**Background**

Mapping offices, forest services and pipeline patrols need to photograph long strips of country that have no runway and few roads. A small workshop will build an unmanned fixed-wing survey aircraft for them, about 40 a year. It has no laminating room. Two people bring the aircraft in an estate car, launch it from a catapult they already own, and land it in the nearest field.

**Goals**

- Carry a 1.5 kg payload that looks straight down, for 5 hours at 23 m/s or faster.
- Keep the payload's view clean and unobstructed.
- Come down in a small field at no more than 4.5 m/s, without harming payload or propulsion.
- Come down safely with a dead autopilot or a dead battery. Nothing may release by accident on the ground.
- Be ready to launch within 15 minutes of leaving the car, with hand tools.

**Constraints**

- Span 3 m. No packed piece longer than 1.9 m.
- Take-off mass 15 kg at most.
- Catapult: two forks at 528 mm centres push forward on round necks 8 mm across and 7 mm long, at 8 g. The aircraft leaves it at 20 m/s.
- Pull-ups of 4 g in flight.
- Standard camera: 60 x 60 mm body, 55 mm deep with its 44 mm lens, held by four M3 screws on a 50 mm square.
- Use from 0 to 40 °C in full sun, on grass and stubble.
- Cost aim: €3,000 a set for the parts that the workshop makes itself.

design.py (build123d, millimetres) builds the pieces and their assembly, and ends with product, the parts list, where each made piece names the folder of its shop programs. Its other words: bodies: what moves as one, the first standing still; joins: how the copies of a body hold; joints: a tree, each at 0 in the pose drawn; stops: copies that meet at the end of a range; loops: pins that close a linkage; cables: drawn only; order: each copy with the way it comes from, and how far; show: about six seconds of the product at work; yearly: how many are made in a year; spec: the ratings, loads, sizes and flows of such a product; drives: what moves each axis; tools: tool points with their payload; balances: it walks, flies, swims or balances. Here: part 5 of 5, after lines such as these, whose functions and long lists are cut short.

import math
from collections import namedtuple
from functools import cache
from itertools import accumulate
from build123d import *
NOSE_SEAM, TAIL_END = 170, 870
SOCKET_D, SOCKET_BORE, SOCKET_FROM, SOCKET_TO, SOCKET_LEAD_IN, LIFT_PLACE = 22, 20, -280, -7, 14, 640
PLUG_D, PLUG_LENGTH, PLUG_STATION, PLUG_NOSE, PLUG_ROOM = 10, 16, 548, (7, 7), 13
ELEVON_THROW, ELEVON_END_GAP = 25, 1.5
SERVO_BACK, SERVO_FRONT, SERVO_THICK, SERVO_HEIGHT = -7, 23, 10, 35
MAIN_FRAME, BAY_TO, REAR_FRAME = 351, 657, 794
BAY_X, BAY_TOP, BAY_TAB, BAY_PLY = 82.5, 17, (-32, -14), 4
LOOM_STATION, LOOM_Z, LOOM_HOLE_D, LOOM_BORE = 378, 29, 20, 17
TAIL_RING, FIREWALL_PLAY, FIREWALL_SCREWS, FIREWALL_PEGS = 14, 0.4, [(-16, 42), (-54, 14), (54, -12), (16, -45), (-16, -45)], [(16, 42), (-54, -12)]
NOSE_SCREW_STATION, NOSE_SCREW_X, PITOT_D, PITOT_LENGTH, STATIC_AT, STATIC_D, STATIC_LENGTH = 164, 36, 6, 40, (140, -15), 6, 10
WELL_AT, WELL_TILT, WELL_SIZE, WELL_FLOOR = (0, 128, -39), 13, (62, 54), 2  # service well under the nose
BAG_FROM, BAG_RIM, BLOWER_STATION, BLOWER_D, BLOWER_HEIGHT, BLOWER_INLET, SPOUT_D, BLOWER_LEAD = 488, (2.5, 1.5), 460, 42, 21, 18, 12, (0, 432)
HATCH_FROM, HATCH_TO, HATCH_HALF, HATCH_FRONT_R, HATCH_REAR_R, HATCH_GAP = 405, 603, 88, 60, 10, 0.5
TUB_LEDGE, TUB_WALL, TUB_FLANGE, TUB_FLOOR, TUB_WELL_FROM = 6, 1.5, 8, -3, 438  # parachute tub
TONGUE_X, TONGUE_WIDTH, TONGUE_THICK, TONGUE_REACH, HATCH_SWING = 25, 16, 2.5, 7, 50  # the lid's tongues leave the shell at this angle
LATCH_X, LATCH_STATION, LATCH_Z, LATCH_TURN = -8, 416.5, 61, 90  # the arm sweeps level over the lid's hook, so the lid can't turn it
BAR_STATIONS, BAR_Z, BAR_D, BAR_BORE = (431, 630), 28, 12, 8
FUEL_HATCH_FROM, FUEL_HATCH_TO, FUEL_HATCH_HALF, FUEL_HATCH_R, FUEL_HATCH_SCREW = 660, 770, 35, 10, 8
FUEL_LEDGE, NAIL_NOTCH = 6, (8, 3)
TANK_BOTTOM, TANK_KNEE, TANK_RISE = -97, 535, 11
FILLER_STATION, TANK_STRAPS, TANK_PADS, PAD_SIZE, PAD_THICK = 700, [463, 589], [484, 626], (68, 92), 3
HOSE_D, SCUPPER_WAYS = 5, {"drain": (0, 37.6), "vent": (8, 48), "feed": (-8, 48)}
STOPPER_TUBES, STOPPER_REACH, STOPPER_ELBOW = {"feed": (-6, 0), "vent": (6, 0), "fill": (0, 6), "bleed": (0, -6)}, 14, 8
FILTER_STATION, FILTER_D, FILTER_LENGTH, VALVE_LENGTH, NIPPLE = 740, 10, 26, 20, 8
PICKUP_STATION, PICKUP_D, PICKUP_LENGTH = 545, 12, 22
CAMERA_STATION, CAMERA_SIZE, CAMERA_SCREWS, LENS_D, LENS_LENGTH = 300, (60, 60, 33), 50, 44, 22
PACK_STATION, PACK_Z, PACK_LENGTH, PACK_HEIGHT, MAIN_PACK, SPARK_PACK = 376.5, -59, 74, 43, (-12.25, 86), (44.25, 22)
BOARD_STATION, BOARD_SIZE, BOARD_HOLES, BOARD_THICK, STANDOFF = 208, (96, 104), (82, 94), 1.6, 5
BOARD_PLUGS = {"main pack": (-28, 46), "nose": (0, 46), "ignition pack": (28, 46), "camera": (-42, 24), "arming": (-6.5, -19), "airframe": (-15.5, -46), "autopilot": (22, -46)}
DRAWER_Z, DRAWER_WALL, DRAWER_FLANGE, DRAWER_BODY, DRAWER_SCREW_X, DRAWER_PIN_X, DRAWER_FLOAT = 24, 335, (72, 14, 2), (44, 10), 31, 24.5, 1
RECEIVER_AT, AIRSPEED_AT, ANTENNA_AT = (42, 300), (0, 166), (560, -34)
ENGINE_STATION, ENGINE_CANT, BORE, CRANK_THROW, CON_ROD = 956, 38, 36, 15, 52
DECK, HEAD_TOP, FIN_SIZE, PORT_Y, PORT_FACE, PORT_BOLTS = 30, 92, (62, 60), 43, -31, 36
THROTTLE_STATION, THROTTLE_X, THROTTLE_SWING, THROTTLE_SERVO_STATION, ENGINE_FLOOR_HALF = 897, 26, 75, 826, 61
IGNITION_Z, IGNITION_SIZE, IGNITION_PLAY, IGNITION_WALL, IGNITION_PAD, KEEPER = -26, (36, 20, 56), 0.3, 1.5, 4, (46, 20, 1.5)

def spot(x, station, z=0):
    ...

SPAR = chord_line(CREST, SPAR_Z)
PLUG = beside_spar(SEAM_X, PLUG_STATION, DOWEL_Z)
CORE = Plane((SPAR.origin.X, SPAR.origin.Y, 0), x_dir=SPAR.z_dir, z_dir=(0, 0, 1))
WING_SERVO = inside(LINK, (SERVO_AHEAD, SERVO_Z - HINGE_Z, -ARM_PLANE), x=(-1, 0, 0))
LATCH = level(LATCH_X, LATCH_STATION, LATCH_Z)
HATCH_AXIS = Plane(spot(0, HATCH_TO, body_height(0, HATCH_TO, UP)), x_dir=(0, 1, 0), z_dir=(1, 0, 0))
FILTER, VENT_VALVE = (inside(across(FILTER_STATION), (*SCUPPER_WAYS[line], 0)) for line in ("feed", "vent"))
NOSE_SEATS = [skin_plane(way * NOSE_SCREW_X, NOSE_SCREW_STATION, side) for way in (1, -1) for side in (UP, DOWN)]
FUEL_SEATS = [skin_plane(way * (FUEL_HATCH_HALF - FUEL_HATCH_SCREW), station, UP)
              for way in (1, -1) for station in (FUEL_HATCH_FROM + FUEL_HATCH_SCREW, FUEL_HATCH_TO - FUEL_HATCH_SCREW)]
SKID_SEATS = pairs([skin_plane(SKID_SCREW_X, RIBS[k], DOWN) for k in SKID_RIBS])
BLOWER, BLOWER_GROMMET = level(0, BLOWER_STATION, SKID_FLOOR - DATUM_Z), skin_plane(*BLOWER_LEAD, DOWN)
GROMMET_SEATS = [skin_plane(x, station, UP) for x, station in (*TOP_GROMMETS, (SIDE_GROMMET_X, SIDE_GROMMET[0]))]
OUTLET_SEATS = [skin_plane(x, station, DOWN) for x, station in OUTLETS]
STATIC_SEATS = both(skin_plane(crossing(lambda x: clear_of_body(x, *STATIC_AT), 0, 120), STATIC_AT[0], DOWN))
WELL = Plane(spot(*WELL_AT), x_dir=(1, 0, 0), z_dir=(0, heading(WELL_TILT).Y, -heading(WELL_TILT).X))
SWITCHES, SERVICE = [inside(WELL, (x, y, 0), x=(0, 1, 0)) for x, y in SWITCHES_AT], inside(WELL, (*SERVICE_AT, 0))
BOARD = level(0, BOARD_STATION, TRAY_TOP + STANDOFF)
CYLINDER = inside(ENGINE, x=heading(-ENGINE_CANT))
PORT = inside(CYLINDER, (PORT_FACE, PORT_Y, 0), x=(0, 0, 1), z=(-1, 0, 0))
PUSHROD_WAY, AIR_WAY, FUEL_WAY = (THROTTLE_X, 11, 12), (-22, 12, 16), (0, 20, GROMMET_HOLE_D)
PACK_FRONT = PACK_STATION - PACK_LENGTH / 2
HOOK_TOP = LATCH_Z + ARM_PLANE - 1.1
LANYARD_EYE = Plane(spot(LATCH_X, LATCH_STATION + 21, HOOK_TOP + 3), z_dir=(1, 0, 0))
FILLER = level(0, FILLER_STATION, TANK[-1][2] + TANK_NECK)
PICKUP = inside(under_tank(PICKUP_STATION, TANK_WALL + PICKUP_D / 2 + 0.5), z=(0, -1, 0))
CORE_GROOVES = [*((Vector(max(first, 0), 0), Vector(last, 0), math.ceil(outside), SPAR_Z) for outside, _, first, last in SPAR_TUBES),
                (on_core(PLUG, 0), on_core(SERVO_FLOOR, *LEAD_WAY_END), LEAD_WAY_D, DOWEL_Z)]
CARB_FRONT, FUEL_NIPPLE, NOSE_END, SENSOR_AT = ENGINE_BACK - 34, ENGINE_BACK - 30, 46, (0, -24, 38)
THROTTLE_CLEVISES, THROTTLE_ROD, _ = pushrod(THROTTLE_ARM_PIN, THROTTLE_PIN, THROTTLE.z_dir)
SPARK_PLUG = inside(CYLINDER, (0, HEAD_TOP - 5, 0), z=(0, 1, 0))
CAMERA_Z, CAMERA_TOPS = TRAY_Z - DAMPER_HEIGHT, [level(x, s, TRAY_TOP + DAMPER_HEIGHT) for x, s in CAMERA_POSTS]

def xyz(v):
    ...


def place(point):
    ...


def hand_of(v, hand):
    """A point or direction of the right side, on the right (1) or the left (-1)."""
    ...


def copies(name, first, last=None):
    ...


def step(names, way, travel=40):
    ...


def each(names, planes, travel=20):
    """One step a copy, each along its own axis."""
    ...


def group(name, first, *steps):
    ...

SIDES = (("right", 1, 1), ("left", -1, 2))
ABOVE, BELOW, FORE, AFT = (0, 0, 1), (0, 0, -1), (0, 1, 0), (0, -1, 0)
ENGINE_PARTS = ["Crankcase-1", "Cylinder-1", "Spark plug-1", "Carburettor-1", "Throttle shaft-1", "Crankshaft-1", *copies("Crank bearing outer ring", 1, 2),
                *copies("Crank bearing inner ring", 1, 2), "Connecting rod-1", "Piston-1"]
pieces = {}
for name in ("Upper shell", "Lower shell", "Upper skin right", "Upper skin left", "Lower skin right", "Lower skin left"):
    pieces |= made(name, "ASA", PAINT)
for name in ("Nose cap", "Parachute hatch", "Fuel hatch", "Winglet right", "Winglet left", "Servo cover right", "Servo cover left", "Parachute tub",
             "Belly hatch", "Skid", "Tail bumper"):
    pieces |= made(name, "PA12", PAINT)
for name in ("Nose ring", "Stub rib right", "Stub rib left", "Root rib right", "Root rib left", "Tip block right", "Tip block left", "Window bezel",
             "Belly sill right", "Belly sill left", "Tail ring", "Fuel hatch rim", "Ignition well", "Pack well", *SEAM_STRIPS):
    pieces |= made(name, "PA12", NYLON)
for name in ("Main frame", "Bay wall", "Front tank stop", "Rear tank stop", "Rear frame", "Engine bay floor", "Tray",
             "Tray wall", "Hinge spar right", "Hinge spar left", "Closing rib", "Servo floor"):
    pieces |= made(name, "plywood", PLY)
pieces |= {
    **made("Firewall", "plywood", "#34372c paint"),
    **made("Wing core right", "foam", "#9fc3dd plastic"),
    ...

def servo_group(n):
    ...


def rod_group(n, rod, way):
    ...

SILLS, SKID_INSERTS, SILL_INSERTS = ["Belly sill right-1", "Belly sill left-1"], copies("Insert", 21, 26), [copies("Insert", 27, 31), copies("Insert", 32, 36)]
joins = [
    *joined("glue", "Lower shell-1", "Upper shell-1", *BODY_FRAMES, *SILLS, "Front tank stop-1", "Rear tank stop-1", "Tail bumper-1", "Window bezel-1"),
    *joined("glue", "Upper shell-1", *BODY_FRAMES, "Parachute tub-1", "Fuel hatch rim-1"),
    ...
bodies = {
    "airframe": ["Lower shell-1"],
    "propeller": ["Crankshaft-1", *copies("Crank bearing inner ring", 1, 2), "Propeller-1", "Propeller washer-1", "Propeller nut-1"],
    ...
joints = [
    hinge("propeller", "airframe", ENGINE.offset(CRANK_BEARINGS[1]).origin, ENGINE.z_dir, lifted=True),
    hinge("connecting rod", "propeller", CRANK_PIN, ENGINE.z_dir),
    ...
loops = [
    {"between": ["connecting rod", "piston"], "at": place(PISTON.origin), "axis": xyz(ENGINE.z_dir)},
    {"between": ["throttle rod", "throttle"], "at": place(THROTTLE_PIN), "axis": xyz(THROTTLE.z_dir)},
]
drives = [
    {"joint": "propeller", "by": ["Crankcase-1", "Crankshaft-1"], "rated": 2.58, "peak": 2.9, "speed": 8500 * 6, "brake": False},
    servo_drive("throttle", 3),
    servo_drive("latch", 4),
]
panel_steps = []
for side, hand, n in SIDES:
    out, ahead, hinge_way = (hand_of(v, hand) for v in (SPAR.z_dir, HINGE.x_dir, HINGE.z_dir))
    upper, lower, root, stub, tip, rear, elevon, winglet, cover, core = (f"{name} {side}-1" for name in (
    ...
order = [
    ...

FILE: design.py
    # The tank is strapped to the belly hatch on the bench, and goes up into the finished body; it comes out the same way once its two hoses are pulled off
    group("tank", ["Fuel tank-1"],
          {"put": ["Fuel pickup-1"], "turn": {"at": place(PICKUP.from_local_coords((0, PICKUP_D / 2, PICKUP_LENGTH))), "axis": [1, 0, 0], "angle": 90 + TANK_RISE},
           "path": [xyz(spot(0, FILLER_STATION + PICKUP.from_local_coords((0, PICKUP_D / 2, PICKUP_LENGTH)).Y + PICKUP_D / 2, 45)), [0, 0, 100]]},
          {"put": ["Tank foam-1"], "in_place": "threaded"}, step(["Tank stopper-1"], ABOVE, 20), step(copies("Filler plug", 1, 2), ABOVE, 20)),
    group("skid", ["Skid-1"], step(["Airbag-1", "Airbag blower-1"], ABOVE)),
    group("belly", ["Belly hatch-1"],
          *each([*SKID_INSERTS, "Grommet-6"], [*SKID_SEATS, BLOWER_GROMMET], 10), step(["@skid"], BELOW), *each(copies("Skid screw", 1, 6), SKID_SEATS),
          step(copies("Tank pad", 1, 2), ABOVE, 70), step(["@tank"], ABOVE, 70), {"put": ["Front tank strap-1", "Rear tank strap-1"], "in_place": "tied"}),
    step(["@belly"], BELOW, 180), step(copies("Belly screw", 1, 10), BELOW, 50),
    # Engine, mount and firewall are put together on the bench, where every nut and both pins of the throttle link lie open
    servo_group(3), rod_group(3, "Throttle rod-1", THROTTLE_ROD.z_dir),
    group("engine bay", ["Engine bay floor-1"],
          step(copies("Blind nut", 11, 13), BELOW, 10), step(["Firewall-1"], AFT), step(["Firewall grommet-1"], AFT, 12), step(["@servo 3"], ABOVE, 70),
          step(copies("Servo screw", 11, 13), ABOVE, 20), step(["Ignition well-1"], FORE, 20), step(["Ignition pad-1"], AFT, 70), step(["Ignition unit-1"], AFT, 70)),
    group("mount", ["Mount ring-1"], step(copies("Isolator", 1, 4), FORE, 20), step(copies("Lock nut", 5, 8), AFT, 12)),
    group("engine", ENGINE_PARTS,
          step(["@pushrod 3"], FORE, 20), step(["Throttle pin-2"], (1, 0, 0), 12), step(["Pin clip-2"], ABOVE, 10),
          step(copies("Engine standoff", 1, 4), FORE), step(["@mount"], FORE, 90), step(copies("Engine bolt", 1, 4), FORE, 50),
          step(["@engine bay"], FORE, 60), step(copies("Washer", 3, 6), FORE, 15), step(copies("Lock nut", 1, 4), FORE, 15),
          step(["Throttle pin-1"], (1, 0, 0), 12), step(["Pin clip-1"], ABOVE, 10)),
    step(["@engine"], AFT, 100),
    *[{"put": [f"Firewall washer-{n}"], "path": [[0, -2, 0], [x / 2, 0, z / 2]]} for n, (x, z) in enumerate(FIREWALL_SCREWS[:3], 1)],
    step(["Ignition keeper-1"], BELOW, 30), step(copies("Firewall screw", 1, 5), AFT, 130),
    step(["Silencer-1"], PORT.z_dir), step(copies("Silencer bolt", 1, 2), PORT.z_dir, 20), step(["Washer-7"], AFT, 10), step(["Lock nut-9"], BELOW, 30), step(["Stay bolt-1"], AFT, 30),
    *[{"put": [name], "path": [[0, PACK_LENGTH + 6, 0], [-x, 0, 35], [0, 200, 0]]} for name, (x, _) in (("Ignition pack-1", SPARK_PACK), ("Main pack-1", MAIN_PACK))],
    {"put": ["Pack strap-1"], "in_place": "tied"},
    group("tray", ["Tray-1"],
          step(["Data radio-1", "Airspeed sensor-1"], BELOW), step(copies("Tray screw", 5, 6), ABOVE), step(["Tray wall-1"], ABOVE, 10), step(["Drawer plug-1"], AFT, 15), step(copies("Tray screw", 7, 8), FORE, 12),
          step(copies("Board standoff", 1, 4), ABOVE), step(copies("Standoff nut", 1, 4), BELOW), step(["Power board-1"], ABOVE), step(copies("Board screw", 1, 4), ABOVE),
          step(["Satellite receiver-1", "Control receiver-1"], ABOVE), step(copies("Tray screw", 3, 4), BELOW), step(copies("Gel damper", 1, 4), ABOVE), step(["Autopilot-1"], ABOVE),
          step(copies("Camera damper", 1, 4), BELOW), step(copies("Camera damper", 5, 8), ABOVE), step(copies("Damper sleeve", 1, 4), ABOVE), step(["Camera-1"], BELOW),
          step(copies("Damper washer", 1, 4), ABOVE), step(copies("Camera screw", 1, 4), ABOVE)),
    step(["@tray"], FORE, 230), step(copies("Tray screw", 1, 2), ABOVE, 15),
    group("nose", ["Nose cap-1"], step(["Pitot-1"], FORE, 50), *each(copies("Static port", 1, 2), STATIC_SEATS, 15),
          step(["Ignition switch-1", "Main switch-1", "Arming switch-1", "Service socket-1"], -WELL.z_dir, 20), step([*copies("Switch nut", 1, 3), "Socket nut-1"], WELL.z_dir, 30)),
    step(["@nose"], FORE, 110), *each(copies("Cover screw", 1, 4), NOSE_SEATS),
    step(["Fuel filter-1", "Vent valve-1"], ABOVE, 30), step(["Fuel hatch-1"], ABOVE), *each(copies("Cover screw", 5, 8), FUEL_SEATS),
    step(["Parachute-1"], ABOVE, 90), step(["Pilot chute-1"], ABOVE, 30),
    {"put": ["Parachute hatch-1"], "turn": {"at": place(HATCH_AXIS.origin), "axis": xyz(HATCH_AXIS.z_dir), "angle": HATCH_SWING}, "path": [[0, 30, 35]]},
    *panel_steps,
    step(["Propeller-1"], AFT, 50), step(["Propeller washer-1"], AFT), step(["Propeller nut-1"], AFT),
]


def cable(d, finish, *points):
    """A lead or hose through points given as vectors, or as x, station and z."""
    points = [p if isinstance(p, Vector) else spot(*p) for p in points]
    ways = [(b - a).normalized() for a, b in zip(points, points[1:])]
    ways = [ways[0], *((a + b).normalized() for a, b in zip(ways, ways[1:])), ways[-1]]
    return {"d": d, "finish": finish, "through": [["airframe", place(p), xyz(way)] for p, way in zip(points, ways)]}


def wires(d, finishes, apart, *points):
    """The single cores of one lead, side by side."""
    points = [p if isinstance(p, Vector) else spot(*p) for p in points]
    shifts = [Vector(apart).normalized() * d * (k - (len(finishes) - 1) / 2) for k in range(len(finishes))]
    return [cable(d, finish, *[p + shift for p in points]) for finish, shift in zip(finishes, shifts)]


def tied_to(body, lead):
    """A lead whose first point lies on a moving body."""
    lead["through"][0][0] = body
    return lead


def from_board(plug, rise=8, dx=0):
    """The foot of a lead in its plug on the power board, and where it has cleared the plug."""
    x, y = BOARD_PLUGS[plug]
    return [BOARD.from_local_coords((x + dx, y, BOARD_THICK + z)) for z in (0, rise)]


def loom(hand, dx, dz, last=3):
    """One lead's lane: from the drawer socket, out through a bay wall, and on beside the tank."""
    lane = [(13 + dx, MAIN_FRAME + 12, DRAWER_Z + dz / 2), (32 + dx, LOOM_STATION - 2 - dx, LOOM_Z + dz), (BAY_X - 5, LOOM_STATION - dx, LOOM_Z + dz), (BAY_X + 5, LOOM_STATION - dx, LOOM_Z + dz),
            *((x + dx, s, z + dz) for x, s, z in ((99, 395, 27), (94, 440, 22), (92, 650, 14), (82, 715, 16), (72, 767, 17), (52, REAR_FRAME + 1, 18)))]
    return [(hand * x, s, z) for x, s, z in lane[:last + 2]]


def through(seat, far=9):
    return [seat.offset(z).origin for z in (-far, 0, far - 2)]


def scupper_way(name):
    """Where a hose passes the scupper's rear wall."""
    x, z = SCUPPER_WAYS[name]
    return [(x, FUEL_HATCH_TO - FUEL_LEDGE + aft, z) for aft in (-1, 4)]


def on_stopper(name, forward=0, z=STOPPER_ELBOW):
    x, y = STOPPER_TUBES[name]
    return FILLER.from_local_coords((x, y + forward, z))


# Supply rails, all made on the power board:
#   main pack 14.4 V 144 Wh, 7 A fuse, main switch -> camera 0.5 A (1 A fuse, camera lead), and the two step-down converters; 5 h take 103 Wh
#   servo rail 7.4 V, 5 A -> elevon servos (wing leads, by the root plugs) and throttle servo; 1.3 A each at stall, each behind a 2 A fuse, signals from the autopilot
#   ignition pack 7.2 V 5 Ah, 5 A fuse, main switch -> hand switch -> 2 A fuse -> cut-off transistor, open unless the autopilot holds it on -> ignition unit 0.6 A -> spark plug;
#       timing sensor back to the unit; 5 h take 3 Ah, and the rest is the reserve
#   recovery feed, by diodes from both the servo rail and the ignition pack -> arming switch -> release transistor -> 2 A fuse -> latch servo 1.3 A
#   airbag blower 11 W: by diodes from both packs, behind a 2 A fuse; the release switches its return
#   avionics rail 5 V, 3 A: by diodes from both packs -> autopilot (ribbon), which feeds satellite receiver, data radio, control receiver and air-data sensor, and reads both thermocouples
# By four dividers the autopilot reads main pack, ignition pack, servo rail and the armed feed. If either pack or the servo rail fails, it lives on what is left and stops the engine.
# Latch and blower have no power until three things hold: the arming switch is on; the autopilot has once signalled flight, which the board stores; and the ignition has been cut for 3 s,
# of which the engine needs 1 to stop. The board then powers both and takes the latch servo's pulses away, so that it turns to its fail-safe position, which is open.
# So a failed autopilot, whose cut-off opens, brings the aircraft down the same way, while switching on or a reboot before the launch opens nothing. No axis has a brake.
# Held against its spring the other way, the arming switch powers the latch alone, for packing.
# The packs and the nose leads, for the switches and the service socket, plug into the board by hand; all other leads leave the tray by the drawer plug.
LEAD, HOSE, PALE = "black rubber", "yellow rubber", "#d9dcc4 plastic"
PAIR, SERVO_LEAD = [LEAD, "red rubber"], ["brown plastic", "red plastic", "orange plastic"]
SWITCH_TAGS = [[seat.from_local_coords((way * 2.35, 0, -WELL_FLOOR - 15)) for way in (-1, 1)] for seat in SWITCHES]
NOSE_FORK, ARMING_FORK, DRAWER_TAGS = (10, 120, -8), (19, 130, -4), DRAWER_WALL - 4
cables = [
    *[core for hand, pack in ((-1, "main pack"), (1, "ignition pack")) for core in wires(
        2, [*PAIR, "white plastic"], (1, 0, 0), (hand * 44, PACK_FRONT, -22), (hand * 47, 300, -24), (hand * 46, 200, -22), (hand * 32, 146, -8), (hand * 28, 137, 8),
        (hand * 26, 139, 25), (hand * 25, 152, 36), *from_board(pack, 16)[::-1])],
    # On the tray
    cable(3, LEAD, *from_board("camera"), (-46, 212, 31), (-51, 238, 26), (-44, 266, 19), (-40, 271, 7), (-39, 275, -8), (-30, 282, -14)),
    cable(2, "grey plastic", *from_board("autopilot"), (20, 257, 33), (14, 264, 36), (10, 270, 31)),
    cable(5, LEAD, *from_board("airframe", 10), (-18, 261, 35), (-18, 290, 36), (-14, 318, 35), (-10, 325, 27), (-10, DRAWER_TAGS, DRAWER_Z)),
    cable(3, "grey plastic", (2, 319, 22), (2, 325, 23), (2, DRAWER_TAGS, DRAWER_Z)),
    cable(2, LEAD, (-12, 304, 31), (-16, 304, 41), (-30, 302, 37), (-36, 300, 23)),
    *wires(1, SERVO_LEAD, (0, 1, 0), (19.5, 295, 20), (27, 295, 18), (33, 295, 15)),
    cable(2, LEAD, (-19.5, 268, 22), (-28, 266, 23), (-35, 270, 17), (-35.5, 271, 6), (-35, 273, -3), (-30, 276, -6)),
    cable(3, LEAD, (19.5, 282, 22), (33, 280, 23), (37, 273, 17), (37, 271, 5), (37, 263, -4), (35, 246, -4), (28.5, 240, -3)),
    cable(2, LEAD, (19.5, 274, 22), (28, 273, 22), (33.5, 271, 15), (33.5, 271, 5), (33.5, 264, -6), (35, 240, -10), (34, 200, -4), (28, 170, -3), (14, 166, -2)),
    cable(2, LEAD, (28.5, 232, -3), (40, 242, -7), (42, 264, -4), (42, 271, 6), (46, 276, 20), (50, 305, 24), (38, 320, 25), (17, 325, 26), (12, DRAWER_TAGS, DRAWER_Z)),
    cable(2, LEAD, (42, 316, 14), (39, 322, 20), (24, 324, 21), (18, DRAWER_TAGS, DRAWER_Z)),
    # To the nose cap
    cable(5, LEAD, *from_board("nose", 14), (1, 152, 37), (5, 134, 28), (9, 121, 8), NOSE_FORK),
    cable(3, "red rubber", NOSE_FORK, (4, 128, -16), SWITCH_TAGS[1][0]),
    cable(3, "red rubber", NOSE_FORK, (5, 134, -14), SWITCH_TAGS[1][1]),
    cable(2, "red rubber", SWITCH_TAGS[1][1], (-10, 140, -18), SWITCH_TAGS[0][1]),
    cable(2, "red rubber", NOSE_FORK, (-9, 126, -16), SWITCH_TAGS[0][0]),
    cable(3, "blue rubber", *from_board("arming", 12), (0, 214, 38), (12, 185, 39), (13, 150, 36), (16, 130, 18), ARMING_FORK),
    *[cable(1.3, "blue rubber", ARMING_FORK, *[SWITCHES[2].from_local_coords((x, 0, -WELL_FLOOR - z)) for z in (20, 15)]) for x in (-4.7, 0, 4.7)],
    cable(4, LEAD, NOSE_FORK, (3, 116, -16), SERVICE.offset(-WELL_FLOOR - 11).origin),
    cable(3, "grey plastic", (-4, 265, 22), (-4, 256, 36), (-10, 200, 40), (-12, 165, 38), (-8, 130, 22), (-3, 116, -4), SERVICE.offset(-WELL_FLOOR - 11).origin),
    cable(4, "clear", (0, PITOT_LENGTH, 0), (-3, 62, 0), (-16, 95, -2), (-17, 125, -3), (-8, 146, -2), (-6, 157, -2)),
    *[cable(4, "clear", seat.offset(-STATIC_LENGTH).origin, seat.offset(-STATIC_LENGTH - 10).origin, (8 * way, 145, -11), (6, 149, -5), (6, 157, -2)) for seat, way in zip(STATIC_SEATS, (2, -1))],
    # From the drawer socket through the airframe
    cable(3, LEAD, (2, MAIN_FRAME + 12, DRAWER_Z), (6, 380, 26), (17, 400, 31), (18, 412, 31), LATCH.from_local_coords((SERVO_FRONT, 0, -30))),
    *wires(1.5, PAIR, (1, 0, 0), (-3, MAIN_FRAME + 12, DRAWER_Z), (-3, 385, 24), (-3, 402, 16), (4, 405, 2), (36, 422, -7), (50, 425, -25), (48, 425, -75), (22, 425, -101), (4, 429, -107),
           *through(BLOWER_GROMMET, 5)[1:], (0, 434, -124), BLOWER.from_local_coords((0, BLOWER_D / 2, BLOWER_HEIGHT / 2))),
    *[cable(2, LEAD, *loom(hand, 0, -5), (hand * 89, 470, -8), (hand * 87, 495, -30), (hand * 86, 512, ANTENNA_AT[1])) for hand in (1, -1)],
    cable(3, LEAD, *loom(-1, -3, 3, 8), (-28, 803, 12), (-11, 808, 6), (-7, THROTTLE_SERVO_STATION + SERVO_BACK, 3)),
    cable(3, LEAD, *loom(-1, 3, 3.5, 8), (-30, 812, 30), *through(GROMMET_SEATS[1]), (-20, 838, 61), (-17, 866, 57), (-13, 877, 44), (-12, 878, 16), (-2, 880, -10), (0, TAIL_END, IGNITION_Z + 5)),
    cable(4, PALE, *loom(1, -3, 3, 8), (46, 815, 18), (48, 838, 13), *through(GROMMET_SEATS[2], 6), (86, 868, 20), (90, 920, 34),
          CYLINDER.from_local_coords((39, 83, 10)), CYLINDER.from_local_coords((FIN_SIZE[0] / 2, 87, 22))),
    cable(2, "grey plastic", *loom(1, 3, 3.5, 8), (30, 805, 34), (-6, 805, 35), *through(GROMMET_SEATS[0], 7), (-28, 806, 64), (-58, 806, 48), (-85, 808, 31), (-102, 812, 20)),
    # The ignition unit's potted leads lie wholly outside the pod
    cable(5, LEAD, (-10, TAIL_END, IGNITION_Z + 3), (-13, 884, -21), (-24, 897, -11), (-27, 902, 10), (-19, 905, 36), (0, 906, 63), (48, 912, 80),
          SPARK_PLUG.from_local_coords((0, 26, 16)), SPARK_PLUG.from_local_coords((0, 16, 16))),
    cable(2, LEAD, (10, TAIL_END, IGNITION_Z + 2), (13, 886, -26), (20, 904, -30), (21, 932, -30), (12, 966, -36), (0, ENGINE_STATION + SENSOR_AT[2] - 6, SENSOR_AT[1] - 2)),
    # Feed: pickup, stopper, filter, carburettor; the hoses are sealed into the scupper's wall
    tied_to("fuel pickup", cable(HOSE_D, HOSE, *[PICKUP.offset(far).origin for far in (PICKUP_LENGTH, 80, 138)], (-4, 697, -44), on_stopper("feed", z=-50), on_stopper("feed", z=-STOPPER_REACH))),
    cable(HOSE_D, HOSE, on_stopper("feed", 3 - STOPPER_REACH), FILTER.offset(-FILTER_LENGTH / 2 - NIPPLE).origin),
    cable(HOSE_D, HOSE, FILTER.offset(FILTER_LENGTH / 2 + NIPPLE).origin, *scupper_way("feed"), (-8, 782, 41), (-8, REAR_FRAME + 1, 27), (-3, 830, 21),
          *[(FUEL_WAY[0], station, FUEL_WAY[1]) for station in (855, TAIL_END, ENGINE_STATION + FUEL_NIPPLE)]),
    # Vent: stopper, valve, and forward outside the right bay wall, to end ahead of the tank and far from the silencer.
    # The valve holds what warm fuel pushes out on the ramp, and in the launch the hose's end lies above all the fuel
    cable(HOSE_D, HOSE, on_stopper("vent", 3 - STOPPER_REACH), VENT_VALVE.offset(-VALVE_LENGTH / 2 - NIPPLE).origin),
    cable(HOSE_D, HOSE, VENT_VALVE.offset(VALVE_LENGTH / 2 + NIPPLE).origin, *scupper_way("vent"), (22, 783, 42), (46, 776, 24), (66, 750, 6), (80, 705, 0), (92, 660, 0), (95, 560, 0),
          (96, 455, 0), (96, 430, -18), (93, 404, -34), *through(OUTLET_SEATS[1], 6)),
    # The scupper's drain ends under the belly
    cable(HOSE_D, HOSE, *scupper_way("drain"), (5, 782, 31), (13, 788, 12), (14, 788, -30), *through(OUTLET_SEATS[0])),
    # The bridle's two legs of 10 mm webbing and the lid's lanyard, each as far as the pack; their length lies folded in it
    cable(2, "orange fabric", (0, BAR_STATIONS[0], BAR_Z + BAR_D / 2 + 1), (0, BAR_STATIONS[0] + 4, BAR_Z + 8), (0, TUB_WELL_FROM + 1, BAR_Z + 9)),
    cable(2, "orange fabric", (0, BAR_STATIONS[1] - BAR_D / 2, BAR_Z), (0, HATCH_TO + 6, BAR_Z + 5), (0, HATCH_TO - TUB_LEDGE - 1, BAR_Z + 8)),
    cable(2, "orange fabric", LANYARD_EYE.offset(5).origin, (3, LATCH_STATION + 23, HOOK_TOP + 2), (5, LATCH_STATION + 29, HOOK_TOP - 6)),
]
for side, hand, n in SIDES:
    image = lambda points: [hand_of(p, hand) for p in points]
    cables += [
        *wires(1.3, SERVO_LEAD, (0, 0, 1), *loom(hand, 3, -2), (hand * 125, 490, 6), (hand * 190, 524, 2), *image([PLUG.offset(-32).origin, PLUG.offset(-PLUG_LENGTH).origin])),
        *wires(1.3, SERVO_LEAD, hand_of(SPAR.x_dir, hand), *image([PLUG.offset(PLUG_LENGTH).origin, PLUG.offset(32).origin,
               *[CORE.from_local_coords(CORE_GROOVES[-1][0] * (1 - part) + CORE_GROOVES[-1][1] * part - Vector(0, 0, 2.5)) for part in (0.2, 0.6, 0.98)], WING_SERVO.from_local_coords((-4, 2.5, -SERVO_HEIGHT))])),
    ]

product = {
    "name": "Tailless petrol pusher survey UAV, 3 m span",
    "yearly": 40,
    "balances": True,
    "pieces": pieces,
    "bodies": bodies,
    "joins": joins,
    "joints": joints,
    "loops": loops,
    "stops": [{"joint": "hatch", "at": 0, "between": ["Parachute hatch-1", "Parachute tub-1"]}],
    "drives": drives,
    # The bay is rated for 1.5 kg; the camera drawn weighs 0.35
    "tools": [{"on": "Camera-1", "at": place(spot(0, CAMERA_STATION, CAMERA_Z - CAMERA_SIZE[2] - LENS_LENGTH)), "payload_kg": 1.5}],
    "cables": cables,
    "order": order,
    "show": [
        {"move": {"propeller": 360, "throttle": THROTTLE_SWING}, "seconds": 0.8},
        {"move": {"propeller": 1080, "right elevon": -ELEVON_THROW, "left elevon": -ELEVON_THROW}, "seconds": 1, "steady": True},
        {"move": {"propeller": 1800, "right elevon": ELEVON_THROW}, "seconds": 1, "steady": True},
        {"move": {"propeller": 2520, "right elevon": -ELEVON_THROW, "left elevon": ELEVON_THROW}, "seconds": 1, "steady": True},
        {"move": {"propeller": 2880, "right elevon": 0, "left elevon": 0, "throttle": 0}, "seconds": 0.8},
        {"move": {"latch": LATCH_TURN}, "seconds": 0.4},
        {"move": {"hatch": HATCH_SWING}, "seconds": 1},
    ],
    # With the cores at their 32 kg/m3 it balances at station 613 dry, and between 603 and 618 at any fuel level from a dive to the launch: 7 to 13% of the mean chord ahead of the neutral point;
    # full payload and tank move this forward to 579
    "spec": {"size": [3000, 1169, None], "grams": 8850, "volts": 14.4, "run_hours": 5,
             # At 13 kg: a pull-up of 4 g on a panel, a launch of 8 g on a lug, the canopy's opening shock on either leg, upward and aft, a landing on the airbag and one on the skid, static thrust, and the air on an elevon
             "loads": [{"on": "Middle spar-1", "newtons": 190, "way": ABOVE, "at": place(SPAR.offset(LIFT_PLACE).origin)},
                       {"on": "Launch lug-1", "newtons": 510, "way": FORE}, *[{"on": copy, "newtons": 1000, "way": way} for way in (ABOVE, AFT) for copy in copies("Bridle bar", 1, 2)],
                       {"on": "Belly hatch-1", "newtons": 1300, "way": ABOVE}, {"on": "Skid-1", "newtons": 4200, "way": ABOVE},
                       {"on": "Propeller-1", "newtons": 85, "way": FORE}, {"joint": "right elevon", "newton_metres": 0.4}]},
}
